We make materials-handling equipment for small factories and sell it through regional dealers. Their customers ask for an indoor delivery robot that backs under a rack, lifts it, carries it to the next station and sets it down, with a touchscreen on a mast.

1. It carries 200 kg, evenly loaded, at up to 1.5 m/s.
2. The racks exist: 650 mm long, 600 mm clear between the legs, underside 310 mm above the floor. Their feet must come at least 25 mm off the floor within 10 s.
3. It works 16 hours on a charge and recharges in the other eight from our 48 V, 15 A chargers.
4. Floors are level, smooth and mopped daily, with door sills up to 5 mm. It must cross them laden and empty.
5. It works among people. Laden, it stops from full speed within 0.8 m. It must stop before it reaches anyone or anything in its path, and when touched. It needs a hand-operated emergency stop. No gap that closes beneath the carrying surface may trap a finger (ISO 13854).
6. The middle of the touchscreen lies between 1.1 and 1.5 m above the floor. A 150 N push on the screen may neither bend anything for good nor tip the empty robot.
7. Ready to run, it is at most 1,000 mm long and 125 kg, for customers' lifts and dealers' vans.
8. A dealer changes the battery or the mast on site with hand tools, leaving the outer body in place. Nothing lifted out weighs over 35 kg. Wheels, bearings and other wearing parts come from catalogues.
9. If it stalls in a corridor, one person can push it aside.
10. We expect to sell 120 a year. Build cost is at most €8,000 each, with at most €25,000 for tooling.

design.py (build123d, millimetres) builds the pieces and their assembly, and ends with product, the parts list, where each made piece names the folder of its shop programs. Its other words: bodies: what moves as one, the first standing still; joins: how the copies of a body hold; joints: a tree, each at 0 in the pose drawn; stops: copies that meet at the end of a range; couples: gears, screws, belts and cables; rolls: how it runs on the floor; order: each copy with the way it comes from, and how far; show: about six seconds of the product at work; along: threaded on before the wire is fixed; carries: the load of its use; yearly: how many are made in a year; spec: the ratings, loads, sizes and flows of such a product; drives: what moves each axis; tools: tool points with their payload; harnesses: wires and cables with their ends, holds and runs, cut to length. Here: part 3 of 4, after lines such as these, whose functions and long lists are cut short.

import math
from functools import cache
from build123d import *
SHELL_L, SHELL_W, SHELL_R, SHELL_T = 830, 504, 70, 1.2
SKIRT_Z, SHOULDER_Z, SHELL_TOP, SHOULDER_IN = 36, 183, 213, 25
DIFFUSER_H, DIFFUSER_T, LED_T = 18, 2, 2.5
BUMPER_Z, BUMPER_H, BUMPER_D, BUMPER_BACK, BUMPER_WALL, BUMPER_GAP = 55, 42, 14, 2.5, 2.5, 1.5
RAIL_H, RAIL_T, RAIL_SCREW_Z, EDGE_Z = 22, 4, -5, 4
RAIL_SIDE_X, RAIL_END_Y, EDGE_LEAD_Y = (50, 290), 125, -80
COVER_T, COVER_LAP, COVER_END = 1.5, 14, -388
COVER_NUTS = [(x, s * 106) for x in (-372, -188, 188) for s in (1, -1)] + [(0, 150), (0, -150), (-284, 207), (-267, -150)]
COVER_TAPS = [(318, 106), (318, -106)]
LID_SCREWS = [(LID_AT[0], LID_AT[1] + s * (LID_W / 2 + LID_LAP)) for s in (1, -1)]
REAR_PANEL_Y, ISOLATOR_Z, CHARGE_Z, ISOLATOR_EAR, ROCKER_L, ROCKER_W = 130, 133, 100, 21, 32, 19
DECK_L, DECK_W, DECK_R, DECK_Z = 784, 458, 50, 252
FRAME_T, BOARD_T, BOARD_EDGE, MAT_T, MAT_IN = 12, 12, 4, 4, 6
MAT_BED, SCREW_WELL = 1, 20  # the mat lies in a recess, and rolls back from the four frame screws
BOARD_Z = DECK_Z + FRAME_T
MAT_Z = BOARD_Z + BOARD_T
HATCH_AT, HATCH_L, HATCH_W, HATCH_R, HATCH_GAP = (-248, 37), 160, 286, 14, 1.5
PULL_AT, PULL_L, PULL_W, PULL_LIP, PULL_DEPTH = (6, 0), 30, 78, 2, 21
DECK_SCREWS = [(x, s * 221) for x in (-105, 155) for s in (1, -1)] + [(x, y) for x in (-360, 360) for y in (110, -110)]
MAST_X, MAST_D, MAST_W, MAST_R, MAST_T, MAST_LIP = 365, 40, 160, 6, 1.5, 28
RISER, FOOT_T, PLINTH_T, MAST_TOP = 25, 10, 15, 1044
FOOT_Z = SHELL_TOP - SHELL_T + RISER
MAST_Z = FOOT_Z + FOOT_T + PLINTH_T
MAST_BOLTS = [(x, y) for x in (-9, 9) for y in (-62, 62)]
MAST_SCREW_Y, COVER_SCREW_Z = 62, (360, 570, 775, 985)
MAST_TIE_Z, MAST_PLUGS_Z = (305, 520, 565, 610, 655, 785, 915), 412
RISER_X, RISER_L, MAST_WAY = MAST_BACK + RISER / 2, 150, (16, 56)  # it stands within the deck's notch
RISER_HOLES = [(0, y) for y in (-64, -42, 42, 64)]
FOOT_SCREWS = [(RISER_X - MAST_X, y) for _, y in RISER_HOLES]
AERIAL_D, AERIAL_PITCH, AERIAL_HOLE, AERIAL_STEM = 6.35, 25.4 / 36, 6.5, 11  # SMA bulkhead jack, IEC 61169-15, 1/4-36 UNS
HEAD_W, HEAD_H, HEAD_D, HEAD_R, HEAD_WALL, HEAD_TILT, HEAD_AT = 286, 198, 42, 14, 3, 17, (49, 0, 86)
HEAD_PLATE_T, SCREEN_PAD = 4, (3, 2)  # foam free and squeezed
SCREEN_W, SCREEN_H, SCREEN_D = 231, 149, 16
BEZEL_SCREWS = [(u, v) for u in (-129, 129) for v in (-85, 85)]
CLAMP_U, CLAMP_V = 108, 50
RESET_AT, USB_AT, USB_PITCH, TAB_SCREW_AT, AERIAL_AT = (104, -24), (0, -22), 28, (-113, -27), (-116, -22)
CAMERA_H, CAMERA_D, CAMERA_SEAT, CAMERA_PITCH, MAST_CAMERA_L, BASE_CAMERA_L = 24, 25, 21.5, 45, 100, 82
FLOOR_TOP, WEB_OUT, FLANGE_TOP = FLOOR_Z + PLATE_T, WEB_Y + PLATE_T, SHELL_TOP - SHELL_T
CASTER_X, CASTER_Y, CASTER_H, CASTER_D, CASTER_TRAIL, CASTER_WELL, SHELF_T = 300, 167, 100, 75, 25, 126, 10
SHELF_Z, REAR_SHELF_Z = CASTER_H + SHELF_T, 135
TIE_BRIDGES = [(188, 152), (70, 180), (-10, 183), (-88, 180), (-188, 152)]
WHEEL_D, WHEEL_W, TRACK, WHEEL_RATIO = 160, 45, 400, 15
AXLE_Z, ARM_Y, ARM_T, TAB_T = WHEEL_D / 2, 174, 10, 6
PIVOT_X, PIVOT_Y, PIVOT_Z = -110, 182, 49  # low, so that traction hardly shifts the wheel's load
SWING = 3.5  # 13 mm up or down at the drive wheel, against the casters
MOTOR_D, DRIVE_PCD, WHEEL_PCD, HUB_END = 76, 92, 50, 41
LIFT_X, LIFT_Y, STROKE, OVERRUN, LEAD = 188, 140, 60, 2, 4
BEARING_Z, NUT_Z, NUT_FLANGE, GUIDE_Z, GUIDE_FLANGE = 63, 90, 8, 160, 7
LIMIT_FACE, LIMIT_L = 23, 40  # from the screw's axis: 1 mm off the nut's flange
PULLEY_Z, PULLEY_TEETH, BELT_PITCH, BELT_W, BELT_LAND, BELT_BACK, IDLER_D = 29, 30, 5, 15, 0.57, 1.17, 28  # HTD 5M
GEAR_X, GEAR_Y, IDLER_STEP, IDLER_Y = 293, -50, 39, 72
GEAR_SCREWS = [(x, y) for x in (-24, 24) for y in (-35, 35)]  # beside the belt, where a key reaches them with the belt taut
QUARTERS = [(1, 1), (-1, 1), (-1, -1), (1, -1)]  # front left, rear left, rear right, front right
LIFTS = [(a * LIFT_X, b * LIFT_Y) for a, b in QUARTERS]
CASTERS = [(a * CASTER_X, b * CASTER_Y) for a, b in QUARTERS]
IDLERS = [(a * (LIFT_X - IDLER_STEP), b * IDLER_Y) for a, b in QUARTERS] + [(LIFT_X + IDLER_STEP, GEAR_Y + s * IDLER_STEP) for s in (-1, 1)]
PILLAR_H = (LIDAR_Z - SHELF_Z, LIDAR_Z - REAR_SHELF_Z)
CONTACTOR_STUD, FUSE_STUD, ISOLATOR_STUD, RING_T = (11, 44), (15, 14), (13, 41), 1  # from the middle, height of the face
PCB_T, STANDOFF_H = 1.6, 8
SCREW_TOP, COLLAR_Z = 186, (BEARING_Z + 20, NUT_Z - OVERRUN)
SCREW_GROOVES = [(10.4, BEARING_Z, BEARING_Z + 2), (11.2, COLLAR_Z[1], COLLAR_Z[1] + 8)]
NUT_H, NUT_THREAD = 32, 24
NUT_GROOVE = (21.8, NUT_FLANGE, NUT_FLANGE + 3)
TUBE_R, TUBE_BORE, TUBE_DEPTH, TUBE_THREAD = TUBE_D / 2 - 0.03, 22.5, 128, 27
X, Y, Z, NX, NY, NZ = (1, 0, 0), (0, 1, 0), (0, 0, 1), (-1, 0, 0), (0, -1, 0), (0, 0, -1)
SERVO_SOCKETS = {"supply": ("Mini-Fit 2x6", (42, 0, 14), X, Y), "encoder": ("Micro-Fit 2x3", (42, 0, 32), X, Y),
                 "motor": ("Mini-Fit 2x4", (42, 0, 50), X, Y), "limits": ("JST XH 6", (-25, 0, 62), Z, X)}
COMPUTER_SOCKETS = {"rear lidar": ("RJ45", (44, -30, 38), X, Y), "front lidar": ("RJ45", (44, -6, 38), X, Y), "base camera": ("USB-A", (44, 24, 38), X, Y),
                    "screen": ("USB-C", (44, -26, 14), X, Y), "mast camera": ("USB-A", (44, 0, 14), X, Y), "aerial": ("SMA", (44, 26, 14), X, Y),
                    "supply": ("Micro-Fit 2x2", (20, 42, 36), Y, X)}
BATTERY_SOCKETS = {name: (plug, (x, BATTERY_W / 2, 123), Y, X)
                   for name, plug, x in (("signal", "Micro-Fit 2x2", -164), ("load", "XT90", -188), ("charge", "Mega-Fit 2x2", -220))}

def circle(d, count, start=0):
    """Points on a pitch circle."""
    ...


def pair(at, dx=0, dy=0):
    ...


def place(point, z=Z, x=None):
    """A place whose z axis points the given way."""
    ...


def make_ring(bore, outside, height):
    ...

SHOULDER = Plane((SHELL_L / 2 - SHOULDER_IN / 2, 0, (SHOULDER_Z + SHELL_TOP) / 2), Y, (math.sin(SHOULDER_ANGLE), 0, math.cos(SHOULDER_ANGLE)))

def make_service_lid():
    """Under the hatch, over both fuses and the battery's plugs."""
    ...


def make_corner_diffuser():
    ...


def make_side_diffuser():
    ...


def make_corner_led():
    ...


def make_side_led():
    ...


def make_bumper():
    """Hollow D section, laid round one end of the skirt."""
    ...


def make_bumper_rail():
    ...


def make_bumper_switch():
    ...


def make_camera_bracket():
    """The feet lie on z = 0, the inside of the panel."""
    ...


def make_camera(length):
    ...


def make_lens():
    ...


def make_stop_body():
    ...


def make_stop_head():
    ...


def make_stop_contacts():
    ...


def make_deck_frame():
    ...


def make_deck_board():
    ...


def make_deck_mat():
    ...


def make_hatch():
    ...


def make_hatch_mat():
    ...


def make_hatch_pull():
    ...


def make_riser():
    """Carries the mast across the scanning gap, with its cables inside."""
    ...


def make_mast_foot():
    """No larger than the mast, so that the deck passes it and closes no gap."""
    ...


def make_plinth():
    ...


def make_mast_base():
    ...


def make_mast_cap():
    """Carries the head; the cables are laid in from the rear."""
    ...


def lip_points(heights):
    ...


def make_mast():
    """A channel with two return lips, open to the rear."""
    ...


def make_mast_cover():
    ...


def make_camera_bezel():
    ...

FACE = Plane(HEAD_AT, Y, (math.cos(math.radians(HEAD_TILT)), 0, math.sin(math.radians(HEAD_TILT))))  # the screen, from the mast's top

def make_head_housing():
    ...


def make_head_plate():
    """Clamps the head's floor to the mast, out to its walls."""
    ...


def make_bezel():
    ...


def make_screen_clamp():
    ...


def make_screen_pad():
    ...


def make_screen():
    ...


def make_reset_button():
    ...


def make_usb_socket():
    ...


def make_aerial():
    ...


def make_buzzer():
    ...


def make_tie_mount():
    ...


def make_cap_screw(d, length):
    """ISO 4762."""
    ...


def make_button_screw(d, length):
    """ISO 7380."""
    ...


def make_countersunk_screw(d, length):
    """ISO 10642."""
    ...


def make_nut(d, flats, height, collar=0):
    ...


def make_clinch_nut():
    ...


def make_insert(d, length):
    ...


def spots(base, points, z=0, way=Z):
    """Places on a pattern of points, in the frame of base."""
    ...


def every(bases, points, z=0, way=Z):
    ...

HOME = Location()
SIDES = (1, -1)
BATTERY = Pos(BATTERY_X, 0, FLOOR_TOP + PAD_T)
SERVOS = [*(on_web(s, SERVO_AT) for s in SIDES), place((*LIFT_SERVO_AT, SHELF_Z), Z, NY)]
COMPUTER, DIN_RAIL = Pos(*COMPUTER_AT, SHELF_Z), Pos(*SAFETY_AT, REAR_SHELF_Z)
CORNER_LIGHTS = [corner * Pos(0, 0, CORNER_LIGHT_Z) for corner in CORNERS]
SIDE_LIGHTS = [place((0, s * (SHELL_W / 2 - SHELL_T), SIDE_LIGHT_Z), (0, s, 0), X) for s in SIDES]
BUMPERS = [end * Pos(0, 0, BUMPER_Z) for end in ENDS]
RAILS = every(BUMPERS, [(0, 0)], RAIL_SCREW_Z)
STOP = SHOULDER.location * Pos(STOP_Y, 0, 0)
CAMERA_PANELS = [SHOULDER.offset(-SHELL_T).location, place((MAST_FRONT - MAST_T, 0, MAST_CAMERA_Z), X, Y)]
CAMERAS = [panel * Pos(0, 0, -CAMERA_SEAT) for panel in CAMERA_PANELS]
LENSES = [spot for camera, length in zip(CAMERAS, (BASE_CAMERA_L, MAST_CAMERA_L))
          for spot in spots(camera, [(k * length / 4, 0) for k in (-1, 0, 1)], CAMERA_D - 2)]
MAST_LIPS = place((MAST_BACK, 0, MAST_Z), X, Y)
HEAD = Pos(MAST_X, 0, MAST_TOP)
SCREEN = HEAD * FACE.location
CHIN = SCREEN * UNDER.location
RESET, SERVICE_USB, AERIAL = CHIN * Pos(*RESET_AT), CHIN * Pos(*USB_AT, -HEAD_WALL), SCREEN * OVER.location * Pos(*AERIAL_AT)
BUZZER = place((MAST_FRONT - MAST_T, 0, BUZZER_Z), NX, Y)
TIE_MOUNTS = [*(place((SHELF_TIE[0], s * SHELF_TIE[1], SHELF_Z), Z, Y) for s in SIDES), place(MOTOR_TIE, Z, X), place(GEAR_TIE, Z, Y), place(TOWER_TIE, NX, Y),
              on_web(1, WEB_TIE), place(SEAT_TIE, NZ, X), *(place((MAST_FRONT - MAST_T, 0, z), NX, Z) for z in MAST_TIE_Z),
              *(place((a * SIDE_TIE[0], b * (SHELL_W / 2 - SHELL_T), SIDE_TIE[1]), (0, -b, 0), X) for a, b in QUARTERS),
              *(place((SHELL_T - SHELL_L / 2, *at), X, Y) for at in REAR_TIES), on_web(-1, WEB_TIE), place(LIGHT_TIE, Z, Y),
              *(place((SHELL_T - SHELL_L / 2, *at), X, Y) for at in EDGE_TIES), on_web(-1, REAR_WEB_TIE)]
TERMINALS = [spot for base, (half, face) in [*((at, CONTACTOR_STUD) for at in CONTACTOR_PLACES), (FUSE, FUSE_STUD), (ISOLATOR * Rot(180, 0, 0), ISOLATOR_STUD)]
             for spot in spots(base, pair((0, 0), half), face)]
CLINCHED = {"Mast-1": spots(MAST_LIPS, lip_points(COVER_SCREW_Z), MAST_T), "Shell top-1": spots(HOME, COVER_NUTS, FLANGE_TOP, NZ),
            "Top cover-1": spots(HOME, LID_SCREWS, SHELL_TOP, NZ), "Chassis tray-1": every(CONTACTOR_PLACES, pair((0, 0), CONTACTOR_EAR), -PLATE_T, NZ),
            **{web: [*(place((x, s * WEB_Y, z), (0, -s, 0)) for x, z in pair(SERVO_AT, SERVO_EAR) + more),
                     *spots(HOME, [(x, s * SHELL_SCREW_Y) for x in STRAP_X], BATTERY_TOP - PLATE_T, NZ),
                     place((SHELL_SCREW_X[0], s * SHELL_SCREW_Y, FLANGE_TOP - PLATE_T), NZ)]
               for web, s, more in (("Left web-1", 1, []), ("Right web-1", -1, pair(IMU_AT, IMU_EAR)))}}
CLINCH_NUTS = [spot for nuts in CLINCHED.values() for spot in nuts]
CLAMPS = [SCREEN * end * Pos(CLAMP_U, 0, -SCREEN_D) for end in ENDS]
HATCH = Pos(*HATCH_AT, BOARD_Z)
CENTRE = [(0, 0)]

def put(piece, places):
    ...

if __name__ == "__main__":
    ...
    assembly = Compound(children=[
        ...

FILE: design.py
        *put(make_button_screw(4, 8), spots(HOME, COVER_NUTS + COVER_TAPS, SHELL_TOP + COVER_T)),  # Top cover screw
        Pos(0, 0, SHELL_TOP + COVER_T) * make_service_lid(),  # Service lid-1
        *put(make_button_screw(4, 6), spots(HOME, LID_SCREWS, SHELL_TOP + COVER_T + SHELL_T)),  # Lid screw
        *put(make_corner_diffuser(), CORNER_LIGHTS),  # Corner light diffuser
        *put(make_corner_led(), CORNER_LIGHTS),  # Corner LED strip
        *put(make_side_diffuser(), SIDE_LIGHTS),  # Side light diffuser
        *put(make_side_led(), SIDE_LIGHTS),  # Side LED strip
        *put(make_bumper(), BUMPERS),  # Bumper
        *put(make_bumper_rail(), BUMPERS),  # Bumper rail
        *put(make_bumper_switch(), every(BUMPERS, CENTRE, EDGE_Z)),  # Bumper switch
        *put(make_button_screw(4, 8), [b * place((x, s * (SHELL_W / 2 - SHELL_T), 0), (0, -s, 0)) for b in RAILS for s in SIDES for x in RAIL_SIDE_X]),  # Rail screw
        *put(make_button_screw(4, 8), [b * place((SHELL_L / 2 - SHELL_T, s * RAIL_END_Y, 0), NX) for b in RAILS for s in SIDES]),  # Rail screw
        STOP * make_stop_body(),  # Emergency stop body-1
        STOP * make_stop_head(),  # Emergency stop button-1
        STOP * Pos(0, 0, -SHELL_T - 4) * make_ring(16, 21, 4),  # Emergency stop nut-1
        STOP * make_stop_contacts(),  # Emergency stop contacts-1
        *put(make_camera_bracket(), CAMERA_PANELS),  # Camera bracket
        CAMERAS[0] * make_camera(BASE_CAMERA_L),  # Base camera-1
        CAMERAS[1] * make_camera(MAST_CAMERA_L),  # Mast camera-1
        *put(make_lens(), LENSES[:3]),  # Base camera lens
        *put(make_lens(), LENSES[3:]),  # Mast camera lens
        *put(make_cap_screw(3, 6), every(CAMERAS, pair((0, 0), CAMERA_PITCH / 2), -MAST_T, NZ)),  # Camera screw

        Pos(RISER_X, 0, FOOT_Z - RISER / 2) * make_riser(),  # Mast riser-1
        Pos(MAST_X, 0, FOOT_Z) * make_mast_foot(),  # Mast foot-1
        *put(make_cap_screw(8, 70), spots(Pos(MAST_X, 0, MAST_Z), FOOT_SCREWS, FOOT_T)),  # Foot screw
        Pos(MAST_X, 0, FOOT_Z + FOOT_T) * make_plinth(),  # Mast plinth-1
        Pos(MAST_X, 0, MAST_Z) * make_mast_base(),  # Mast base-1
        *put(make_countersunk_screw(6, 35), spots(Pos(MAST_X, 0, FOOT_Z), MAST_BOLTS[2:], 0, NZ)),  # Mast screw
        Pos(MAST_X, 0, MAST_Z) * make_mast(),  # Mast-1
        HEAD * Pos(0, 0, -FOOT_T) * make_mast_cap(),  # Mast cap-1
        *put(make_clinch_nut(), CLINCH_NUTS),  # Clinch nut
        MAST_LIPS * Pos(0, 0, -MAST_T) * make_mast_cover(),  # Mast cover-1
        *put(make_button_screw(4, 6), spots(MAST_LIPS, lip_points(COVER_SCREW_Z), -MAST_T, NZ)),  # Cover screw
        CAMERA_PANELS[1] * Pos(0, 0, MAST_T) * make_camera_bezel(),  # Camera bezel-1
        BUZZER * make_buzzer(),  # Buzzer-1
        *put(make_tie_mount(), TIE_MOUNTS),  # Tie mount
        SCREEN * make_head_housing(),  # Head housing-1
        HEAD * Pos(0, 0, HEAD_WALL) * make_head_plate(),  # Head plate-1
        *put(make_cap_screw(6, 16), spots(HEAD, MAST_BOLTS, HEAD_WALL + HEAD_PLATE_T)),  # Head screw
        SCREEN * make_bezel(),  # Head bezel-1
        *put(make_insert(4, 8), spots(SCREEN, BEZEL_SCREWS, -SCREEN_D, NZ)),  # Bezel insert
        *put(make_button_screw(4, 10), spots(SCREEN, BEZEL_SCREWS, -SCREEN_D - HEAD_WALL, NZ)),  # Bezel screw
        CHIN * Pos(*TAB_SCREW_AT, -HEAD_WALL - 0.1) * make_insert(3, 6),  # Tab insert-1
        *put(make_button_screw(3, 8), spots(CHIN, [*pair(USB_AT, USB_PITCH / 2), TAB_SCREW_AT])),  # Chin screw
        SCREEN * make_screen(),  # Touchscreen-1
        *put(make_screen_clamp(), CLAMPS),  # Screen clamp
        *put(make_screen_pad(), CLAMPS),  # Screen pad
        *put(make_cap_screw(3, 6), spots(SCREEN, [(a * CLAMP_U, b * CLAMP_V) for a, b in QUARTERS], -SCREEN_D - MAST_T, NZ)),  # Clamp screw
        RESET * make_reset_button(),  # Reset button-1
        RESET * Pos(0, 0, -HEAD_WALL - 3) * make_nut(16, 19, 3),  # Reset button nut-1
        SERVICE_USB * make_usb_socket(),  # USB socket-1
        AERIAL * make_aerial(),  # Aerial-1
        AERIAL * Pos(0, 0, -HEAD_WALL - 2) * make_nut(AERIAL_D, 8, 2),  # Aerial nut-1

        Pos(0, 0, DECK_Z) * make_deck_frame(),  # Deck frame-1
        *put(make_ring(8.4, 16, 1.6), spots(HOME, LIFTS, BOARD_Z)),  # Frame washer
        *put(make_cap_screw(8, 25), spots(HOME, LIFTS, BOARD_Z + 1.6)),  # Frame screw
        Pos(0, 0, BOARD_Z) * make_deck_board(),  # Deck panel-1
        *put(make_insert(5, 8), spots(HOME, DECK_SCREWS, BOARD_Z, NZ)),  # Deck insert
        *put(make_cap_screw(5, 20), spots(HOME, DECK_SCREWS, DECK_Z, NZ)),  # Deck screw
        Pos(0, 0, MAT_Z - MAT_BED) * make_deck_mat(),  # Deck mat-1
        HATCH * make_hatch(),  # Hatch-1
        HATCH * Pos(0, 0, BOARD_T) * make_hatch_mat(),  # Hatch mat-1
        HATCH * Pos(*PULL_AT, BOARD_T) * make_hatch_pull(),  # Hatch pull-1
    ])


# ---------------------------------------------------------------- pieces

S235, S355, DC01, AL, C45 = "mild steel S235", "structural steel S355", "steel DC01", "aluminium 6061-T6", "steel C45"
TEAL, GREY, ZINC, MAT, GLOW = "#0b7487 paint", "dark grey paint", "zinc steel", "#4a4a51 rubber", "#bcd2ff plastic"


def made(name, material, finish, *threads):
    return {name: {"folder": name.lower().replace(" ", "_"), "material": material, "finish": finish, **({"threads": list(threads)} if threads else {})}}


def unit(bought, material, finish, grams, *threads, **more):
    return {"bought": bought, "material": material, "finish": finish, "grams": grams, **({"threads": list(threads)} if threads else {}), **more}


LOCKED = {"Caster bolt", "Block screw", "Gearmotor screw", "Pivot screw", "Drive screw", "Wheel screw", "Foot screw", "Mast screw",
          "Driver screw", "Pulley set screw", "Bearing nut", "Guide screw", "Belly screw", "Sensor screw", "Ballast screw"}
PATCHED = {"Deck screw", "Frame screw", "Head screw", "Rail screw", "Unit screw", "Pillar screw", "Shell screw", "Top cover screw", "Strap screw",
           "Isolator screw"}  # beside plastics, or often undone


def standard(bought, *names):
    return {name: {"bought": bought + " with thread lock" * (name in LOCKED) + " with nylon patch" * (name in PATCHED)} for name in names}


def thread(male, d, pitch, z, at=(0, 0)):
    return {"male": male, "d": d, "pitch": pitch, "from": [*at, z[0]], "to": [*at, z[1]]}


def tapped(d, pitch, z, points):
    return [thread(False, d, pitch, z, at) for at in points]


def stud_threads(half, face, way=1):
    return [thread(True, 5, 0.8, (way * face, way * (face + 8)), at) for at in pair((0, 0), half)]


WHEEL_DRIVE = "wheel drive: servo motor 48 V 400 W 3000 rpm, planetary reducer 15:1 on two 6810 bearings, spring brake 2 N m, absolute encoder"
WHEEL = "drive wheel 160 x 45, polyurethane on aluminium, 250 kg"
CASTER = "swivel castor, top plate 77 x 67, 75 x 26 polyurethane, ball bearings, 150 kg"
LIFT_DRIVE = "worm gear motor: servo 48 V 200 W 3000 rpm, reducer 20:1, 8 N m, brake 1 N m, multi-turn absolute encoder"
BEARING = "angular contact ball bearing 7201 2RS, 12 x 32 x 10"
IDLER = "smooth belt idler 28 x 17 on two ball bearings, bore 10"
STOP_BUTTON = "emergency stop button 16 mm, 26 mm head, twist release, 2 NC"
CHARGE_SOCKET = "bayonet panel socket 20 mm, 60 V 20 A, two touch-proof female poles and two pilot contacts, with tethered cap"
RELEASE_BUTTON = "latching push button switch 16 mm, 2 NO"
RESET_BUTTON = "push button switch 16 mm, 1 NO, red lamp 24 V"
BASE_CAMERA, MAST_CAMERA = "stereo depth camera 82 mm, USB 3, 5 V 2 W", "stereo depth camera 100 mm, USB 3, 5 V 2 W"
STUB_AERIAL = "stub aerial 2.4 and 5 GHz, SMA bulkhead"
CAMERA_THREADS = tapped(3, 0.5, (0, 6), pair((0, 0), CAMERA_PITCH / 2))

PIECES = {
    **made("Chassis tray", S355, GREY), **made("Left web", S235, GREY), **made("Right web", S235, GREY), **made("Bulkhead", S235, GREY),
    **made("Rear member", S235, GREY), **made("Lift tower", S235, GREY), **made("Front left shelf", S235, GREY), **made("Rear left shelf", S235, GREY),
    **made("Rear right shelf", S235, GREY), **made("Front right shelf", S235, GREY), **made("Mast seat", S355, GREY), **made("Idler stud", S235, GREY),
    **made("Tower cheek", S235, GREY), **made("Guide nut plate", S235, GREY), **made("Pivot seat", S235, GREY), **made("Pivot rib", S235, GREY),
    **made("Stop bar", S235, GREY), **made("Stop pad", "rubber NR", "black rubber"), **made("Top cover", "aluminium 5052-H32", TEAL),

    **made("Battery buffer", "rubber EPDM", "black rubber"), **made("Skirt buffer", "rubber EPDM", "black rubber"), **made("Service lid", DC01, TEAL),
    **made("Centre ballast", S235, ZINC), **made("Side ballast", S235, ZINC),
    **made("Belly plate", "aluminium 5052-H32", "aluminium"), **made("Battery strap", S235, ZINC), **made("Battery pad", "rubber EPDM", "black rubber"),
    **made("Swing arm", S355, ZINC), **made("Caster beam", S355, ZINC), **made("Caster pad", S355, ZINC), **made("Pivot boss", S355, ZINC),
    **made("Pivot pin", "alloy steel 42CrMo4", "nickel"),
    **made("Bearing block", AL, "aluminium"), **made("Lift guide", AL, "aluminium"),
    **made("Lift lead screw", C45, "steel", thread(True, 16, LEAD, (SCREW_GROOVES[1][2], SCREW_TOP))),
    **made("Lift nut", "phosphor bronze", "bronze", thread(False, 16, LEAD, (0, NUT_H)), thread(True, NUT_THREAD, 1.5, (NUT_GROOVE[2], NUT_H))),
    **made("Lift tube", C45, "chrome", thread(False, NUT_THREAD, 1.5, (0, TUBE_THREAD))),
    **made("Power board", "FR4", "green"), **made("Light board", "FR4", "green"),
    **made("Shell skirt", DC01, TEAL), **made("Shell top", DC01, TEAL), **made("Shell corner", DC01, TEAL), **made("Camera bracket", DC01, TEAL),
    **made("Corner light diffuser", "PC", GLOW), **made("Side light diffuser", "PC", GLOW), **made("Bumper rail", S235, ZINC),
    **made("Mast riser", AL, "black anodised aluminium"), **made("Mast foot", S235, TEAL), **made("Mast plinth", AL, "black paint"),
    **made("Mast base", S235, TEAL), **made("Mast", DC01, TEAL), **made("Mast cover", "aluminium 5052-H32", TEAL),
    **made("Camera bezel", "aluminium 5052-H32", "aluminium"),
    **made("Mast cap", S235, TEAL), **made("Head plate", S235, ZINC), **made("Screen pad", "foam", "black rubber"),
    **made("Head housing", "ABS", TEAL), **made("Head bezel", "PA12", TEAL), **made("Screen clamp", DC01, ZINC),
    **made("Deck frame", AL, "aluminium"), **made("Deck panel", "ABS", "black plastic"), **made("Deck mat", "rubber NBR", MAT),
    **made("Hatch", "ABS", "black plastic"), **made("Hatch mat", "rubber NBR", MAT), **made("Hatch pull", "PA12", "#2c2c31 plastic"),

    "Caster mount": unit(CASTER, "steel", ZINC, 230), "Caster fork": unit(CASTER, "steel", ZINC, 210), "Caster wheel": unit(CASTER, "PA6", "grey plastic", 140),
    "Drive motor": unit(WHEEL_DRIVE, "steel", "black paint", 750), "Drive brake": unit(WHEEL_DRIVE, "steel", ZINC, 450),
    "Drive encoder": unit(WHEEL_DRIVE, "aluminium", "black plastic", 70), "Drive rotor": unit(WHEEL_DRIVE, "steel", "steel", 380),
    "Drive reducer": unit(WHEEL_DRIVE, "steel", "steel", 820, *tapped(6, 1, (0, 8), circle(DRIVE_PCD, 6, 30))),
    "Hub bearing": unit(WHEEL_DRIVE, "steel", "steel", 52),
    "Drive hub": unit(WHEEL_DRIVE, "steel", "blackened steel", 700, *tapped(6, 1, (HUB_END, HUB_END - 9), circle(WHEEL_PCD, 6))),
    "Wheel rim": unit(WHEEL, "aluminium", "aluminium", 430), "Tyre": unit(WHEEL, "polyurethane", "dark grey rubber", 340),
    "Pivot bush": unit("flanged composite bush 20 x 23 x 11.5, flange 30", "bronze", "bronze", 13),
    "Pivot washer": unit("support washer DIN 988 S 20 x 28 x 2", "spring steel", "steel", 4.7),
    "Pivot circlip": unit("shaft circlip DIN 471 20 x 1.2", "spring steel", "blackened steel", 1.3),
    "Idler circlip": unit("shaft circlip DIN 471 10 x 1", "spring steel", "blackened steel", 0.4, flexible=True),
    "Bearing circlip": unit("bore circlip DIN 472 32 x 1.2", "spring steel", "blackened steel", 2.2, flexible=True),
    "Bearing inner ring": unit(BEARING, "steel", "steel", 16), "Bearing outer ring": unit(BEARING, "steel", "steel", 21),
    "Guide bush": unit("steel-backed PTFE plain bush 30 x 34 x 15", "steel", "steel", 22),
    "Wiper": unit("rod wiper 30 x 38 x 5, metal case", "rubber NBR", "black rubber", 6),
    "Lift gearmotor": unit(LIFT_DRIVE, "aluminium", "grey paint", 1900, *tapped(6, 1, (0, 12), GEAR_SCREWS)),
    "Gearmotor shaft": unit(LIFT_DRIVE, "steel", "steel", 200),
    "Pulley": unit("timing pulley HTD 5M, 30 teeth, 15 mm belt, bore 10, keyway", "aluminium", "aluminium", 90,
                   {"male": False, "d": 4, "pitch": 0.7, "from": [0, 5, 23], "to": [0, 12, 23]}),
    "Pulley key": unit("parallel key DIN 6885 A 3 x 3 x 22", "steel", "steel", 1.5),
    "Idler hub": unit(IDLER, "steel", "steel", 16), "Idler roller": unit(IDLER, "aluminium", "aluminium", 25),
    "Lift belt": unit("timing belt HTD 5M, 15 wide, endless, 2000 long, 400 teeth", "rubber", "black rubber", 102, flexible=True),
    "Limit switch": unit("inductive proximity sensor M8, flush, 24 V, factor 1, 2 mm, PNP NC", "brass", "nickel", 12, thread(True, 8, 1, (0, 8 - LIMIT_L))),
    "Battery": unit("LiFePO4 battery 48 V 84 Ah, cased, folding handles, with BMS protection and thermistors, fuel gauge on CAN, pilot-switched charge port",
                    "ABS", "black plastic", 30000),
    "Board standoff": unit("hexagon standoff M3 x 8, male-female", "brass", "brass", 1.6, thread(True, 3, 0.5, (0, -5)), thread(False, 3, 0.5, (STANDOFF_H, 2))),
    **{name: unit(f"hexagon standoff M4 x {h}, male-female", "steel", ZINC, grams, thread(True, 4, 0.7, (0, -6)), thread(False, 4, 0.7, (h, h - 8)))
       for name, h, grams in zip(("Sensor pillar", "Rear sensor pillar"), PILLAR_H, (24, 13))},
    "Servo driver": unit("servo driver 48 V 15 A, 30 A peak, CANopen, separate logic supply, two-channel STO, brake output with its own supply and release input, "
                         "braking chopper", "aluminium", "black paint", 220),
    "Braking resistor": unit("wirewound resistor 10 ohm, aluminium housed, 1 kJ pulse", "aluminium", "aluminium", 35),
    "Contactor": unit("DC contactor 60 V 50 A, coil 24 V 2 W, with mirror contact", "PA6-GF30", "black plastic", 130, *stud_threads(*CONTACTOR_STUD)),
    "Main fuse": unit("MIDI fuse 58 V 30 A in its holder", "PA6-GF30", "black plastic", 45, *stud_threads(*FUSE_STUD)),
    "Charge fuse": unit("blade fuse 58 V 20 A in its holder, with 6.3 mm tabs", "PA6", "black plastic", 14),
    "Window edge trim": unit("adhesive-lined edge protection U profile for 3 mm plate, 283 long", "rubber EPDM", "black rubber", 3),
    "Tower edge trim": unit("adhesive-lined edge protection U profile for 3 mm plate, 93 long", "rubber EPDM", "black rubber", 1),
    "Computer": unit("fanless industrial computer 12 V 15 W, 2 Ethernet, USB 3, CAN, Wi-Fi", "aluminium", "grey paint", 560),
    "Inertial sensor": unit("inertial sensor, 6 axes, CAN, 12 V", "aluminium", "red paint", 25),
    "DIN rail": unit("DIN rail EN 60715 35 x 7.5, 58 long", "steel", ZINC, 19),
    "Safety controller": unit("safety controller 24 V, PL d, two channels, delayed outputs, contactor monitoring, with DIN rail clip", "PA6", "yellow plastic", 220),
    "Lidar": unit("2D lidar 360 degrees, 24 V 3 W, Ethernet, two field outputs", "PC", "black plastic", 240),
    "Isolator": unit("battery isolator switch 80 V DC 50 A, flat rocker", "PA6-GF30", "black plastic", 70,
                     *tapped(3, 0.5, (-SHELL_T, -7), pair((0, 0), ISOLATOR_EAR)), *stud_threads(*ISOLATOR_STUD, -1)),
    "Brake release": unit(RELEASE_BUTTON, "PC", "black plastic", 8, thread(True, 16, 1, (0, -12))),
    "Brake release nut": unit(RELEASE_BUTTON, "brass", "nickel", 3, thread(False, 16, 1, (0, 3))),
    "Charge socket cap": unit(CHARGE_SOCKET, "rubber EPDM", "black rubber", 2),
    "Charge socket": unit(CHARGE_SOCKET, "zinc", "nickel", 22, thread(True, 20, 1, (0, -10))),
    "Charge socket nut": unit(CHARGE_SOCKET, "brass", "nickel", 4, thread(False, 20, 1, (0, 3))),
    "Corner LED strip": unit("LED strip 12 V 1.3 W, blue, 10 wide, flat clear top, with clear tape on that lit face", "PET", "white plastic", 4),
    "Side LED strip": unit("LED strip 12 V 2.2 W, blue, 10 wide, flat clear top, with clear tape on that lit face", "PET", "white plastic", 7),
    "Bumper": unit("hollow D fender profile 42 x 14, EPDM, cut from the roll", "rubber EPDM", "#17151c rubber", 470),
    "Bumper switch": unit("ribbon contact switch 10 x 4, 24 V, with 8k2 end resistor, self-adhesive", "PVC", "yellow plastic", 60),
    "Emergency stop body": unit(STOP_BUTTON, "PA6", "black plastic", 7, thread(True, 16, 1, (-0.5, -10))),
    "Emergency stop button": unit(STOP_BUTTON, "PA6", "#b3212f plastic", 6),
    "Emergency stop nut": unit(STOP_BUTTON, "PA6", "grey plastic", 1, thread(False, 16, 1, (0, 4))),
    "Emergency stop contacts": unit(STOP_BUTTON, "PA6", "grey plastic", 6),
    "Base camera": unit(BASE_CAMERA, "aluminium", "black paint", 65, *CAMERA_THREADS), "Base camera lens": unit(BASE_CAMERA, "PC", "#5b6070 plastic", 0.3),
    "Mast camera": unit(MAST_CAMERA, "aluminium", "black paint", 80, *CAMERA_THREADS), "Mast camera lens": unit(MAST_CAMERA, "PC", "#5b6070 plastic", 0.3),
    "Buzzer": unit("piezo buzzer 12 V, 24 mm, 90 dB", "ABS", "black plastic", 5),
    "Tie mount": unit("self-adhesive cable tie mount 19 x 19", "PA6", "white plastic", 0.8),
    "Touchscreen": unit("10.1 inch touchscreen with cover glass, USB-C, 5 V 6 W", "aluminium", "#2b2b35 plastic", 620,
                        *tapped(3, 0.5, (-SCREEN_D, 6 - SCREEN_D), [(a * CLAMP_U, b * CLAMP_V) for a, b in QUARTERS])),
    "Reset button": unit(RESET_BUTTON, "PC", "#ff8f8f plastic", 8, thread(True, 16, 1, (0, -12))),
    "Reset button nut": unit(RESET_BUTTON, "brass", "nickel", 3, thread(False, 16, 1, (0, 3))),
    "USB socket": unit("panel USB-A socket with lead", "PVC", "black plastic", 8, *tapped(3, 0.5, (0, -7), pair((0, 0), USB_PITCH / 2))),
    "Aerial": unit(STUB_AERIAL, "brass", "dark grey plastic", 8, thread(True, AERIAL_D, AERIAL_PITCH, (0, -AERIAL_STEM))),
    "Aerial nut": unit(STUB_AERIAL, "brass", "nickel", 0.5, thread(False, AERIAL_D, AERIAL_PITCH, (0, 2))),

    **standard("ISO4762 M3x6", "Board screw", "Camera screw", "Clamp screw"), **standard("ISO7380 M3x6", "Isolator screw"),
    **standard("ISO4762 M4x8", "Driver screw", "Unit screw", "Sensor screw"), **standard("ISO4762 M4x10", "Pillar screw"), **standard("ISO7380 M4x10", "Bezel screw"),
    **standard("ISO4762 M5x12", "Block screw"), **standard("ISO4762 M5x16", "Guide screw"), **standard("ISO4762 M5x20", "Deck screw"),
    **standard("ISO4762 M6x12", "Wheel screw"), **standard("ISO4762 M6x14", "Gearmotor screw"), **standard("ISO4762 M6x16", "Drive screw", "Head screw"),
    **standard("ISO4762 M8x25", "Pivot screw", "Frame screw"), **standard("ISO4762 M8x70", "Foot screw"), **standard("ISO10642 M6x35", "Mast screw"),
    **standard("ISO7380 M3x8", "Chin screw"), **standard("ISO7380 M4x6", "DIN rail screw", "Lid screw", "Cover screw"),
    **standard("ISO7380 M4x8", "Belly screw", "Rail screw", "Top cover screw", "Strap screw", "Shell screw", "Ballast screw"),
    **standard("ISO4017 M8x12", "Caster bolt"), **standard("ISO4026 M4x6", "Pulley set screw"), **standard("ISO4035 M8x1", "Limit nut"), **standard("ISO7089 M8", "Frame washer"),
    **standard("ISO4035 M12x1", "Bearing nut"), **standard("ISO2338 4x12", "Tube dowel"), **standard("CLINCH M4", "Clinch nut"),
    **standard("ISO4032 M5", "Terminal nut"), **standard("INSERT M5x8", "Deck insert"),
    **standard("INSERT M4x8", "Bezel insert"), **standard("INSERT M3x6", "Tab insert"),
}


# ---------------------------------------------------------------- bodies, joins and joints


def copies(name, last, first=1):
    return [f"{name}-{k}" for k in range(first, last + 1)]


def nth(k, *names, each=1):
    """The copies that belong to the k-th of several like groups."""
    return [copy for name in names for copy in copies(name, k * each, (k - 1) * each + 1)]


def hinge(name, on, at, axis, **more):
    return {"name": name, "type": "hinge", "on": on, "moves": name, "at": list(at), "axis": list(axis), **more}


HANDS = [(1, "left", 1), (2, "right", -1)]
FOUR, SIX = range(1, 5), range(1, 7)
SHELVES = ["Front left shelf-1", "Rear left shelf-1", "Rear right shelf-1", "Front right shelf-1"]
WEBS = {1: "Left web-1", -1: "Right web-1"}
ARMS = {1: "Swing arm-1", -1: "Swing arm-2"}
NUT_CARRIERS = [carrier for carrier, nuts in CLINCHED.items() for _ in nuts]
TIE_CARRIERS = [SHELVES[0], SHELVES[3], "Lift gearmotor-1", "Lift gearmotor-1", "Lift tower-1", WEBS[1], "Mast seat-1",
                *["Mast-1"] * 7, *["Shell skirt-1"] * 7, WEBS[-1], SHELVES[1], *["Shell skirt-1"] * 2, WEBS[-1]]
SLOPE, FORWARD, DOWNWARD, UPWARD = SHOULDER.z_dir, FACE.z_dir, Plane(CHIN).z_dir, Plane(AERIAL).z_dir

BODIES = {
    "chassis": ["Chassis tray-1"],
    "deck": ["Deck frame-1", "Deck panel-1", "Deck mat-1", *nth(1, "Frame screw", "Frame washer", "Lift tube", "Lift nut", "Tube dowel", each=4),
             *nth(1, "Deck screw", "Deck insert", each=8)],
    "hatch": nth(1, "Hatch", "Hatch mat", "Hatch pull"),
    "stop button": ["Emergency stop button-1"],
    "lift motor": ["Gearmotor shaft-1", *nth(5, "Pulley", "Pulley key", "Pulley set screw")],
}
JOINTS = [
    {"name": "lift", "type": "slide", "on": "chassis", "moves": "deck", "at": [0, 0, DECK_Z], "axis": Z, "range": [-OVERRUN, STROKE + OVERRUN]},  # stop to stop
    {"name": "hatch", "type": "slide", "on": "deck", "moves": "hatch", "at": [*HATCH_AT, BOARD_Z], "axis": Z, "range": [0, 40], "loose": True},
    {"name": "stop button", "type": "slide", "on": "chassis", "moves": "stop button", "at": STOP.position, "axis": -SLOPE, "range": [0, 4],
     "holds_by": ["Emergency stop body-1", "Emergency stop button-1"]},
    hinge("lift motor", "chassis", (GEAR_X, GEAR_Y, FLOOR_TOP), Z),
]
STOPS = [{"joint": "lift", "at": -OVERRUN, "between": ["Lift nut-1", "Lift lead screw-1"]},
         {"joint": "lift", "at": STROKE + OVERRUN, "between": ["Lift nut-1", "Lift guide-1"]}]
COUPLES, DRIVEN = [], []
JOINS = [
    *([a, "Chassis tray-1", "weld"] for a in [*WEBS.values(), "Bulkhead-1", "Rear member-1", *copies("Lift tower", 4), *copies("Tower cheek", 4), *copies("Idler stud", 6)]),  # MIG
    *([a, web, "weld"] for a in ("Bulkhead-1", "Rear member-1") for web in WEBS.values()),
    *([a, "Chassis tray-1", "glue"] for a in [*copies("Battery pad", 2), *copies("Skirt buffer", 4)]),
    ["Charge socket cap-1", "Charge socket-1", "press"],
    ["Safety controller-1", "DIN rail-1", "clamp"],  # by its own spring clip
    ["Shell skirt-1", "Shell top-1", "weld"], ["Camera bracket-1", "Shell top-1", "weld"],  # TIG, ground flush; spot welds
    ["Mast base-1", "Mast-1", "weld"], ["Mast cap-1", "Mast-1", "weld"], ["Camera bracket-2", "Mast-1", "weld"],
    *([*both, "press"] for both in zip(copies("Clinch nut", len(CLINCH_NUTS)), NUT_CARRIERS)),  # clinched
    *([a, "Deck panel-1", "press"] for a in copies("Deck insert", 8)),  # knurled and set hot
    *([*both, "glue"] for both in zip(copies("Battery buffer", 12), [WEBS[1]] * 4 + [WEBS[-1]] * 4 + ["Bulkhead-1"] * 2 + ["Rear member-1"] * 2)),
    *([a, "Mast-1", "glue"] for a in ["Camera bezel-1", "Buzzer-1"]),
    *([a, "Head bezel-1", "press"] for a in [*copies("Bezel insert", 4), "Tab insert-1"]),  # knurled and set hot
    *([*both, "glue"] for both in zip(copies("Tie mount", len(TIE_MOUNTS)), TIE_CARRIERS)),
    ["Deck mat-1", "Deck panel-1", "rests"], ["Hatch mat-1", "Hatch-1", "glue"], ["Hatch pull-1", "Hatch-1", "glue"],
]

for k, hand, s in HANDS:
    arm, wheel, rotor = f"{hand} swing arm", f"{hand} wheel", f"{hand} rotor"
    BODIES[arm] = [ARMS[s], *nth(k, "Pivot boss", "Caster beam", "Caster pad", "Drive motor", "Drive brake", "Drive encoder", "Drive reducer"),
                   *nth(k, "Pivot bush", "Hub bearing", each=2), *nth(k, "Drive screw", each=6), f"Caster mount-{k + 1}", *nth(k + 1, "Caster bolt", each=4)]
    BODIES[wheel] = [*nth(k, "Drive hub", "Wheel rim", "Tyre"), *nth(k, "Wheel screw", each=6)]
    BODIES[rotor] = nth(k, "Drive rotor")
    JOINTS += [hinge(arm, "chassis", (PIVOT_X, s * PIVOT_Y, PIVOT_Z), Y, range=[-SWING, SWING], holds_by="load"),  # the floor, under wheel and caster
               hinge(wheel, arm, (0, s * TRACK / 2, AXLE_Z), Y), hinge(rotor, arm, (0, s * ARM_Y, AXLE_Z), Y)]
    COUPLES.append({"follows": rotor, "drive": wheel, "ratio": -WHEEL_RATIO, "between": nth(k, "Drive rotor", "Drive hub"), "unit": True})
    STOPS += [{"joint": arm, "at": -SWING, "between": [ARMS[s], f"Stop pad-{k}"]},
              {"joint": arm, "at": SWING, "between": [f"Caster pad-{k}", f"Stop pad-{k + 2}"]}]
    DRIVEN.append({"joint": wheel, "by": nth(k, "Drive motor", "Drive rotor"), "rated": 17, "peak": 45, "speed": 1080, "brake": True})
    front_leg, rear_leg = ("Lift tower-1", "Tower cheek-2") if s > 0 else ("Tower cheek-4", "Lift tower-3")
    JOINS += [[f"Pivot boss-{k}", ARMS[s], "weld"], [*nth(k, "Caster beam", "Pivot boss"), "weld"], [*nth(k, "Caster pad", "Caster beam"), "weld"],
              *([seat, other, "weld"] for seat in nth(k, "Pivot seat", each=2) for other in ("Chassis tray-1", rear_leg, f"Pivot rib-{k}")),
              *([f"Pivot rib-{k}", other, "weld"] for other in ("Chassis tray-1", WEBS[s])), ["Mast seat-1", WEBS[s], "weld"],
              *([f"Stop bar-{k}", other, "weld"] for other in ("Chassis tray-1", front_leg)),
              [*nth(k, "Stop pad", "Stop bar"), "glue"], [f"Stop pad-{k + 2}", SHELVES[k], "glue"],
              [f"Window edge trim-{k}", WEBS[s], "glue"], [*nth(k, "Screen pad", "Screen clamp"), "glue"], [*nth(k, "Bumper switch", "Bumper rail"), "glue"],
              *([bush, f"Pivot boss-{k}", "press"] for bush in nth(k, "Pivot bush", each=2)),
              *([clip, f"Pivot pin-{k}", "snap"] for clip in nth(k, "Pivot circlip", each=2)),
              [f"Side light diffuser-{k}", "Shell skirt-1", "glue"], [*nth(k, "Side LED strip", "Side light diffuser"), "glue"]]

for k, (a, b), lift, caster, shelf in zip(FOUR, QUARTERS, LIFTS, CASTERS, SHELVES):
    screw, swivel, roller = f"lift screw {k}", f"caster swivel {k}", f"caster wheel {k}"
    tower = nth(k, "Lift tower", "Tower cheek")
    BODIES[screw] = [*nth(k, "Lift lead screw", "Bearing nut", "Pulley", "Pulley key", "Pulley set screw"), *nth(k, "Bearing inner ring", each=2)]
    BODIES[swivel], BODIES[roller] = nth(k, "Caster fork"), nth(k, "Caster wheel")
    carrier = "chassis" if a > 0 else f"{HANDS[b < 0][1]} swing arm"
    JOINTS += [hinge(screw, "chassis", (*lift, BEARING_Z + 10), Z), hinge(swivel, carrier, (*caster, CASTER_H - 13), Z),
               hinge(roller, swivel, (caster[0] - CASTER_TRAIL, caster[1], CASTER_D / 2), Y)]
    COUPLES.append({"follows": screw, "drive": "lift", "ratio": -360 / LEAD, "between": nth(k, "Lift lead screw", "Lift nut")})
    JOINS += [*([shelf, other, "weld"] for other in (WEBS[b], tower[a == b], "Chassis tray-1")), *([leg, WEBS[b], "weld"] for leg in tower), [*tower, "weld"],
              [*nth(k, "Guide nut plate", "Lift tower"), "weld"], *([*both, "glue"] for both in zip(nth(k, "Tower edge trim", each=2), tower[::b])),
              *([part, f"Lift guide-{k}", "press"] for part in [*nth(k, "Guide bush", each=2), f"Wiper-{k}"]), [*nth(k, "Tube dowel", "Lift tube"), "press"],
              [*nth(k, "Lift nut", "Lift tube"), "glue"],  # screwed in with thread lock
              [f"Shell corner-{k}", "Shell top-1", "weld"], [f"Shell corner-{k}", "Shell skirt-1", "weld"],
              [f"Corner light diffuser-{k}", "Shell skirt-1", "glue"], [*nth(k, "Corner LED strip", "Corner light diffuser"), "glue"]]

for k, idler in zip(SIX, IDLERS):
    BODIES[f"idler {k}"] = nth(k, "Idler roller")
    JOINTS.append(hinge(f"idler {k}", "chassis", (*idler, PULLEY_Z + 10), Z))
    COUPLES.append({"follows": f"idler {k}", "drive": "lift motor", "between": [f"Idler roller-{k}", "Pulley-5"], "belt": "Lift belt-1", "crossed": True})

# The motor turns the belt, the belt all four screws, and they move the deck; listed from the deck back
COUPLES.append({"follows": "lift motor", "drive": "lift screw 1", "between": ["Pulley-5", "Pulley-1"], "belt": "Lift belt-1"})
DRIVEN.append({"joint": "lift", "by": ["Lift gearmotor-1", "Gearmotor shaft-1"], "rated": 3200, "peak": 3500, "speed": 10, "brake": True})  # peak: the driver's limit


# ---------------------------------------------------------------- order of assembly


def step(what, way=None, travel=30, **more):
    return {"put": [what] if isinstance(what, str) else what, **({"from": list(way), "travel": travel} if way is not None else {}), **more}


def group(name, *steps):
    return {"group": name, "steps": list(steps)}


def clinching(carrier):
    """A sheet, and then its clinch nuts."""
    nuts = zip(copies("Clinch nut", len(CLINCH_NUTS)), NUT_CARRIERS, CLINCH_NUTS)
    return [step(carrier), *(step(nut, Plane(spot).z_dir, 10) for nut, sheet, spot in nuts if sheet == carrier)]


def lift_unit(k):
    """One screw jack: built aside, then dropped through its tower."""
    rings = [[f"Bearing inner ring-{n}", f"Bearing outer ring-{n}"] for n in (2 * k, 2 * k - 1)]
    return [
        group(f"screw {k}", step(f"Lift lead screw-{k}"), step(rings[0], NZ, 60), step(rings[1], NZ, 50), step(f"Bearing nut-{k}", NZ, 40),
              step(f"Bearing block-{k}", NZ, 65), step(f"Bearing circlip-{k}", Z, 110)),
        step(f"@screw {k}", Z, 190),
        group(f"tube {k}", step(f"Lift tube-{k}"), step(f"Lift nut-{k}", NZ), step(f"Tube dowel-{k}", Z)),
        step(f"@tube {k}", Z, 130),
        group(f"guide {k}", step(f"Lift guide-{k}"), step(f"Guide bush-{2 * k - 1}", NZ), step(f"Guide bush-{2 * k}", Z), step(f"Wiper-{k}", Z)),
        step(f"@guide {k}", Z, 105),
    ]


def drive_module(k, hand, s):
    """A swing arm with its drive, wheel, caster and pin: it goes in from below, on two screws."""
    out, inward = (0, s, 0), (0, -s, 0)
    drive = [*nth(k, "Drive motor", "Drive brake", "Drive encoder", "Drive rotor", "Drive reducer", "Drive hub"), *nth(k, "Hub bearing", each=2)]

    def both(name):
        return [step(copy, way, 35) for copy, way in zip(nth(k, name, each=2), (inward, out))]

    return [
        group(f"{hand} drive", step(ARMS[s]), step(f"Pivot boss-{k}", out), step(f"Caster beam-{k}", out), step(f"Caster pad-{k}", Z), *both("Pivot bush"),
              step(drive, out, 80), step(nth(k, "Drive screw", each=6), inward), step(nth(k, "Wheel rim", "Tyre"), out, 50),
              step(nth(k, "Wheel screw", each=6), out), step(f"Pivot pin-{k}", out, 80), *both("Pivot washer"), *both("Pivot circlip"), *caster_steps(k + 1)),
        step(f"@{hand} drive", NZ, 140), step(nth(k, "Pivot screw", each=2), NZ),
    ]


def caster_steps(k):
    return [step(nth(k, "Caster mount", "Caster fork", "Caster wheel"), NZ, 110), step(nth(k, "Caster bolt", each=4), NZ, 110)]


ORDER = [
    *clinching("Chassis tray-1"), step(copies("Idler stud", 6), NZ), step(copies("Tower cheek", 4), Z, 60),
    *(s for k in FOUR for s in (group(f"tower {k}", step(f"Lift tower-{k}"), step(f"Guide nut plate-{k}", NZ)), step(f"@tower {k}", Z, 160))),
    step(copies("Pivot seat", 4), Z, 160), step([*copies("Pivot rib", 2), *copies("Stop bar", 2)], Z, 160),
    *(group(f"{hand} web", *clinching(WEBS[s])) for k, hand, s in HANDS),
    step("@left web", NY, 40), step("@right web", Y, 40), step(["Bulkhead-1", "Rear member-1"], Z, 160),
    *(step(shelf, (0, b, 0), 150) for shelf, (a, b) in zip(SHELVES, QUARTERS)), step("Mast seat-1", Z),
    step([*copies("Window edge trim", 2), *copies("Tower edge trim", 8)], in_place="wound"),  # after coating; pushed on along the edge
    step(copies("Stop pad", 2), NX, 40), step(copies("Stop pad", 4, 3), NZ, 90),
    *(s for k in FOUR for s in lift_unit(k)),
    # A setting plate on the four tubes lines the jacks up while these are tightened, before pulleys and shell cover them
    step(copies("Guide screw", 16), Z), step(copies("Block screw", 16), NZ),
    step(copies("Limit nut", 2), path=[[0, 30, 0], [0, 0, 16], [0, 80, 0]]),
    *(s for k in (1, 2) for s in (group(f"limit {k}", step(f"Limit switch-{k}"), step(f"Limit nut-{k + 2}", X)), step(f"@limit {k}", NX, 25))),
    step(["Lift gearmotor-1", "Gearmotor shaft-1"], path=[[0, 0, 40], [-35, 0, 0], [0, 0, 150]]), step(copies("Gearmotor screw", 4, 3), NZ),
    step(copies("Board standoff", 8), X, 15), step("Power board-1", path=[[20, 0, 0], [0, 0, 150]]), step(copies("Board screw", 8), path=[[35, 0, 0], [0, 0, 150]]),
    step(copies("Pulley key", 2), X, 10), step(copies("Pulley key", 4, 3), NX, 10), step("Pulley key-5", NY, 10), step(copies("Pulley", 5), NZ),
    step(copies("Pulley set screw", 2), Y, 15), step(copies("Pulley set screw", 4, 3), NY, 15), step("Pulley set screw-5", path=[[25, 0, 0], [0, 0, -40]]),
    *(step(nth(k, "Idler hub", "Idler roller"), NZ) for k in SIX), step(copies("Idler circlip", 6), NZ, 10),
    step("Lift belt-1", in_place="wound"),  # laid over the pulleys from below
    step(copies("Gearmotor screw", 2), NZ),  # the belt is drawn taut, and all four are tightened
    *caster_steps(1), *caster_steps(4),
    *(s for hand in HANDS for s in drive_module(*hand)),
    step(["Centre ballast-1", *copies("Side ballast", 2)], NZ), step(copies("Ballast screw", 8), Z),
    step("Belly plate-1", NZ), step(copies("Belly screw", 6), NZ),
    step(copies("Tie mount", 4), path=[[0, 0, 15], [110, 0, 0]]), step("Tie mount-23", Z, 90), step(["Tie mount-22", "Tie mount-26"], NY, 150),
    step("Tie mount-6", Y, 150), step("Tie mount-7", X, 60),
    step(copies("Servo driver", 2), Z, 70), step(copies("Driver screw", 2), Y, 15), step(copies("Driver screw", 4, 3), NY, 15),
    step("Servo driver-3", Z, 110), step(copies("Driver screw", 6, 5), Z, 15),
    step("Inertial sensor-1", path=[[0, -32, 0], [0, 0, 110]]), step(copies("Sensor screw", 2), NY, 15), step(copies("Contactor", 2), X, 60),
    step(["Main fuse-1", "Charge fuse-1", "Computer-1", *copies("Braking resistor", 2)], Z, 160), step(copies("Unit screw", 16), Z, 15), step("Tie mount-5", NX),
    step("DIN rail-1", Z, 110), step(copies("DIN rail screw", 2), Z), step("Safety controller-1", NX, 60),
    step(copies("Board standoff", 12, 9), Z), step("Light board-1", Z, 100), step(copies("Board screw", 12, 9), Z),
    step(nth(1, "Sensor pillar", "Rear sensor pillar", each=4), Z), step(copies("Lidar", 2), Z), step(copies("Pillar screw", 8), Z),
    step([*copies("Battery pad", 2), *copies("Skirt buffer", 4)], Z, 160), step(copies("Battery buffer", 4), NY), step(copies("Battery buffer", 8, 5), Y),
    step(copies("Battery buffer", 12, 9), Z, 160), step(copies("Terminal nut", 6), Z, 10),
    group("shell", *clinching("Shell top-1"),
          step("Camera bracket-1", -SLOPE), step(copies("Shell corner", 4), Z, 40), step("Shell skirt-1", NZ),
          step([*copies("Tie mount", 21, 15), *copies("Tie mount", 25, 24)], NZ, 180),
          *(step(f"{name}-{k}", (-a, -b, 0), 20) for name in ("Corner light diffuser", "Corner LED strip") for k, (a, b) in zip(FOUR, QUARTERS)),
          *(step(f"{name}-{k}", (0, -s, 0), 20) for name in ("Side light diffuser", "Side LED strip") for k, hand, s in HANDS),
          step("Isolator-1", X, 20), step(copies("Isolator screw", 2), NX, 15), step(["Charge socket-1", "Charge socket cap-1", "Brake release-1"], NX),
          step(["Charge socket nut-1", "Brake release nut-1"], X), step(copies("Terminal nut", 8, 7), X, 10),
          step(["Base camera-1", *copies("Base camera lens", 3)], SLOPE), step(copies("Camera screw", 2), -SLOPE, 15),
          step(["Emergency stop body-1", "Emergency stop button-1"], SLOPE), step("Emergency stop nut-1", -SLOPE), step("Emergency stop contacts-1", -SLOPE),
          *(group(f"bumper {k}", step(f"Bumper rail-{k}"), step(f"Bumper switch-{k}", (s, 0, 0), 420), step(f"Bumper-{k}", along=f"Bumper rail-{k}"))
            for k, hand, s in HANDS),
          step("@bumper 1", X, 430), step("@bumper 2", NX, 430),
          *(step(nth(k, "Rail screw", each=2), way, 15) for k, way in zip(SIX, (NY, Y, Y, NY, NX, X)))),
    step("@shell", Z, 240), step(copies("Shell screw", 4), Z), step("Mast riser-1", Z),
    group("mast", *clinching("Mast-1"), step("Mast base-1", NZ), step("Camera bracket-2", Z, 50), step("Mast cap-1", Z),
          step("Mast plinth-1", NZ), step("Mast foot-1", NZ), step(copies("Mast screw", 2), NZ, 40),
          step("Camera bezel-1", X), step(["Mast camera-1", *copies("Mast camera lens", 3)], X), step(copies("Camera screw", 4, 3), NX),
          step(["Buzzer-1", *copies("Tie mount", 14, 8)], NX, 45)),
    step("@mast", Z), *(step(f"Foot screw-{k}", path=[[0, 0, 80], [0, math.copysign(40, y) - y, 0], [-40, 0, 0]]) for k, (_, y) in zip(FOUR, RISER_HOLES)),
    group("head", step("Head housing-1"), step("Head plate-1", FORWARD, 100),
          step("Reset button-1", DOWNWARD), step("Reset button nut-1", -DOWNWARD, 20),
          step("USB socket-1", FORWARD), step(copies("Chin screw", 2), DOWNWARD, 15), step("Aerial-1", UPWARD), step("Aerial nut-1", -UPWARD, 15)),
    step("@head", Z, 60), step(copies("Head screw", 4), Z, 20),
    group("screen", step("Head bezel-1"), step(copies("Bezel insert", 4), -FORWARD), step("Tab insert-1", DOWNWARD), step("Touchscreen-1", FORWARD, 40),
          *(s for k in (1, 2) for s in (group(f"clamp {k}", step(f"Screen clamp-{k}"), step(f"Screen pad-{k}", FORWARD)), step(f"@clamp {k}", -FORWARD))),
          step(copies("Clamp screw", 4), -FORWARD)),
    step("@screen", FORWARD, 45), step(copies("Bezel screw", 4), -FORWARD, 40), step("Chin screw-3", DOWNWARD, 15),
    step("Mast cover-1", NX), step(copies("Cover screw", 8), NX),
    step("Battery-1", Z, 160), step(copies("Battery strap", 2), Z), step(copies("Strap screw", 4), Z),
    group("cover", *clinching("Top cover-1")), step("@cover", Z, 50), step(copies("Top cover screw", 12), Z), step("Service lid-1", Z), step(copies("Lid screw", 2), Z),
    group("deck", step("Deck panel-1"), step(copies("Deck insert", 8), NZ), step("Deck frame-1", NZ), step(copies("Deck screw", 8), NZ)),
    step("@deck", path=[[0, 0, 30], [-100, 0, 0]]), step(copies("Frame washer", 4), Z), step(copies("Frame screw", 4), Z, 40), step("Deck mat-1", Z),
    group("hatch", step("Hatch-1"), step("Hatch mat-1", Z), step("Hatch pull-1", Z)),
    step("@hatch", Z, 40),
]


# ---------------------------------------------------------------- wiring

# Nets on the boards' plugs, pin by pin
DRIVER_PINS = "{0} {0} CANH +24V STO1 STO2 GND GND CANL BRAKES"
POWER_PINS = {
    "J1": "GND +48V", "J2": "DRIVE +48V", "J3": DRIVER_PINS.format("LEFT") + " RELEASE", "J4": DRIVER_PINS.format("RIGHT") + " RELEASE",
    "J5": DRIVER_PINS.format("LIFT"), "J6": "+12V GND CANH CANL", "J7": "+12V GND CANH CANL BUZZ",
    "J8": "+24V GND TEST1 STOP1 TEST2 STOP2 EDGE1 EDGE2 FIELD1 FIELD2 COIL1 COIL2 PRE RESET CANH CANL STO1 STO2 BRAKES RELEASE MIRROR LIVE PERMIT +24VA",
    "J9": "TEST1 STOP1 TEST2 STOP2", "J10": "EDGE1 EDGE2", "J11": "+24V GND FIELD1 FIELD2", "J12": "COIL1 GND TEST1 LINK COIL2 GND LINK MIRROR",
    "J13": "+24V RESET GND +12V BUZZ", "J14": "+12V GND CANH CANL", "J15": "+24V PERMIT CANH CANL",
}
LIGHT_PINS = {"J1": "IN12 GND CANH CANL BUZZ", "J2": "+12V LED_L", "J3": "+12V LED_R"}

LIDAR_PINS, ENCODER_PINS = POWER_PINS["J11"], "+5V 0V CLOCK /CLOCK DATA /DATA"  # BiSS-C
COLOURS = ["white", "brown", "green", "yellow", "grey", "pink", "blue", "violet"]


def point(base, *at):
    return tuple((base * Pos(*at)).position)


def direction(base, way):
    return tuple((base * Pos(*way)).position - base.position)


def lead_end(copy, by, base, at, out, row, **more):
    return {"on": copy, "by": by, "at": point(base, *at), "out": direction(base, out), "row": direction(base, row), **more}


def plugged(copy, base, socket, **more):
    plug, *seat = socket
    return lead_end(copy, plug, base, *seat, **more)


def power(ref, **more):
    return {"board": "Power board-1", "ref": ref, **more}


def computer(name, **more):
    return plugged("Computer-1", COMPUTER, COMPUTER_SOCKETS[name], **more)


def driver(k, name, **more):
    return plugged(f"Servo driver-{k}", SERVOS[k - 1], SERVO_SOCKETS[name], **more)


def edge_lead(k):
    return lead_end(f"Bumper switch-{k}", "lead", BUMPERS[k - 1], (SHELL_L / 2 + BUMPER_BACK + RAIL_T, EDGE_LEAD_Y, EDGE_Z), NX, Y)


def ring(copy, k, out, **more):
    return {"on": copy, "by": "ring M5", "at": point(TERMINALS[k], 0, 0, 0), "out": out, "row": direction(TERMINALS[k], Z), **more}


def tie(copy, at, along):
    return {"tie": copy, "at": at, "along": along}


def on_mount(k, d):
    """A bundle of that diameter, tied to a tie mount."""
    return tie(f"Tie mount-{k}", point(TIE_MOUNTS[k - 1], 0, 0, 5.7 + d / 2), direction(TIE_MOUNTS[k - 1], X))


def battery(name):
    return plugged("Battery-1", BATTERY, BATTERY_SOCKETS[name], after="Battery-1")


def wires(a, b, nets, size, amps=0.1):
    """Pin to pin. The supply and its return take the size and current given, BRAKES and +24VA are AWG22, the rest AWG24; the CAN pair is a cable."""
    rows = []
    for pin, net in enumerate(nets.split(), 1):
        supply = "black" if net == "GND" else "red" if net == nets.split()[0] and net[0] == "+" or net in ("LEFT", "RIGHT", "LIFT") else None
        other = (f"AWG22 {COLOURS[pin % 8]}", 1.4) if net in ("BRAKES", "+24VA") else (f"AWG24 {COLOURS[pin % 8]}", 0.1)
        if not net.startswith("CAN"):
            rows.append([net, f"{a}.{pin}", f"{b}.{pin}", *((f"{size} {supply}", amps) if supply else other)])
    return rows


def cable(kind, d, a, b, nets="", only="", amps=0.1):
    cores = [[net, str(pin), str(pin), COLOURS[(pin - 1) % 8], amps] for pin, net in enumerate(nets.split(), 1) if net.startswith(only)]
    return {"kind": kind, "d": d, "from": a, "to": b, **({"cores": cores} if cores else {"amps": amps})}


def can(a, b, nets):
    return cable("2x0.22 twisted pair CAN cable", 3.2, a, b, nets, "CAN")


def harness(name, after, ends, runs, holds=None, wires=(), cables=()):
    return {"name": name, "after": after, "ends": ends, "holds": holds or {}, "runs": runs, "wires": list(wires), "cables": list(cables)}


def braided(*via):
    return {"via": list(via), "cover": "braid"}


def web_ties(s):
    return {f"t{k}": tie(WEBS[s], (x, s * (WEB_OUT + 7), z), (-1, 0, -0.25 * (k == 4))) for k, (x, z) in enumerate(TIE_BRIDGES, 1)}


def mast_plugs(other, out):
    """Inline pairs behind the mast's cover, where the mast parts from the base."""
    kinds = [("USB-C", -30), ("USB-A", -8), ("SMA", 11), ("JST SM 5", 31)]
    return {f"p{k}": {"by": by, "at": (MAST_X + 5, y, MAST_PLUGS_Z), "out": out, "row": Y, "mates": f"{other}.p{k}", "after": "@head"}
            for k, (by, y) in enumerate(kinds, 1)}


def mast_cables(screen, camera, aerial):
    return [cable("USB cable", 4, "p1", screen, amps=1.3), cable("USB cable", 3.6, "p2", camera, amps=0.5), cable("coax RG178", 1.8, "p3", aerial)]


def motor_wires(brake, amps):
    """brake: the end and pins that its two wires come from."""
    phases = [[net, f"motor.{pin}", f"plug.{pin}", f"AWG18 silicone {colour}", amps] for pin, net, colour in zip((1, 2, 3), "UVW", ("yellow", "green", "blue"))]
    return [*phases, ["BRAKE+", brake[0], "plug.5", "AWG22 silicone white", 0.4], ["BRAKE-", brake[1], "plug.6", "AWG22 silicone brown", 0.4]]

# Rails
#   +48V   battery, 30 A main fuse, isolator in the rear skirt, power board J1; 25 A at most, 5 A on average
#          charged at 15 A through the socket below the isolator and a 20 A fuse; the BMS keeps that port dead until a plug closes the pilot loop,
#          and then opens PERMIT, so that the robot can't drive off; it ends the day's work with a reserve for the brake release
#   DRIVE  +48V through both contactors in series, after a precharge through a MOSFET and a PTC; fused 15 A (LEFT, RIGHT) and 10 A (LIFT)
#   +24V   converter U1, 0.8 A: safety controller, lidars, reset lamp, the servo drivers' logic and through it the lift's limit sensors; no stop cuts it
#   +24VA  converter U3, 1.7 A: the safety controller's outputs: contactor coils and brakes
#   +12V   converter U2, 3.3 A: computer, light board, LED strips, buzzer, inertial sensor
#   +5V    the computer's USB ports: screen and cameras; each servo driver's logic: its encoder
# Who drives or reads what, and through which harness
#   wheel motors, brakes, braking resistors   servo drivers 1 and 2     Left and Right motor
#   wheel encoders                            servo drivers 1 and 2     Left and Right encoder
#   lift motor and brake, encoder, limits     servo driver 3            Lift motor, Lift encoder, Lift limits
#   stop button (2 NC), front bumper, reset   safety controller         Stop button, Bumper, Mast, Mast feed; power board; Right trunk
#   rear bumper, brake release                safety controller         Rear bumper
#   lidars' field outputs                     safety controller         Front lidar, Rear lidar
#   contactor coils and mirror contacts       safety controller         Right trunk; power board; Contactors
#   drivers' STO, brake supply and release    safety controller         Right trunk; power board; both trunks, Lift supply
#   lidars' scans, cameras, screen, aerial    computer                  Front lidar data, Right trunk, Base camera, Mast, Mast feed
#   battery's charge, current, temperatures   computer                  Left trunk; power board; Computer supply
#   LED strips, buzzer                        light board               Light feed and four links; Left trunk, Mast feed, Mast
# A stop is of category 1: the drivers brake into the battery, or into their resistors if it is full; at standstill, or after 0.8 s whatever they do,
# the safety controller drops STO1, STO2, BRAKES and both contactors, and the spring brakes close. Bumpers and stop button drop BRAKES at once.
# It resets only if both mirror contacts are shut, and starts only if DRIVE (LIVE) stays dead until the precharge.
# The brake release holds STO and contactors off and opens the two wheel brakes, so that the robot can be pushed.
BASE, PANEL, LABELLED = "Battery buffer-12", "Charge socket nut-1", "labelled sleeve"
ISOLATOR_PLUG = {"by": "XT60", "at": (-336, 173, REAR_SHELF_Z + 13), "row": Z, "after": "@shell"}  # where the shell parts from the chassis
MAIN, MAIN_AMPS, ENCODER_CABLE, ETHERNET = "AWG12 silicone", 25, "6x0.14 twisted screened robot cable", "Cat6 slim patch cable"
LED_Y, LED_X = SHELL_W / 2 - SHELL_T - DIFFUSER_T - LED_T / 2, SHELL_L / 2 - SHELL_T - DIFFUSER_T - LED_T / 2
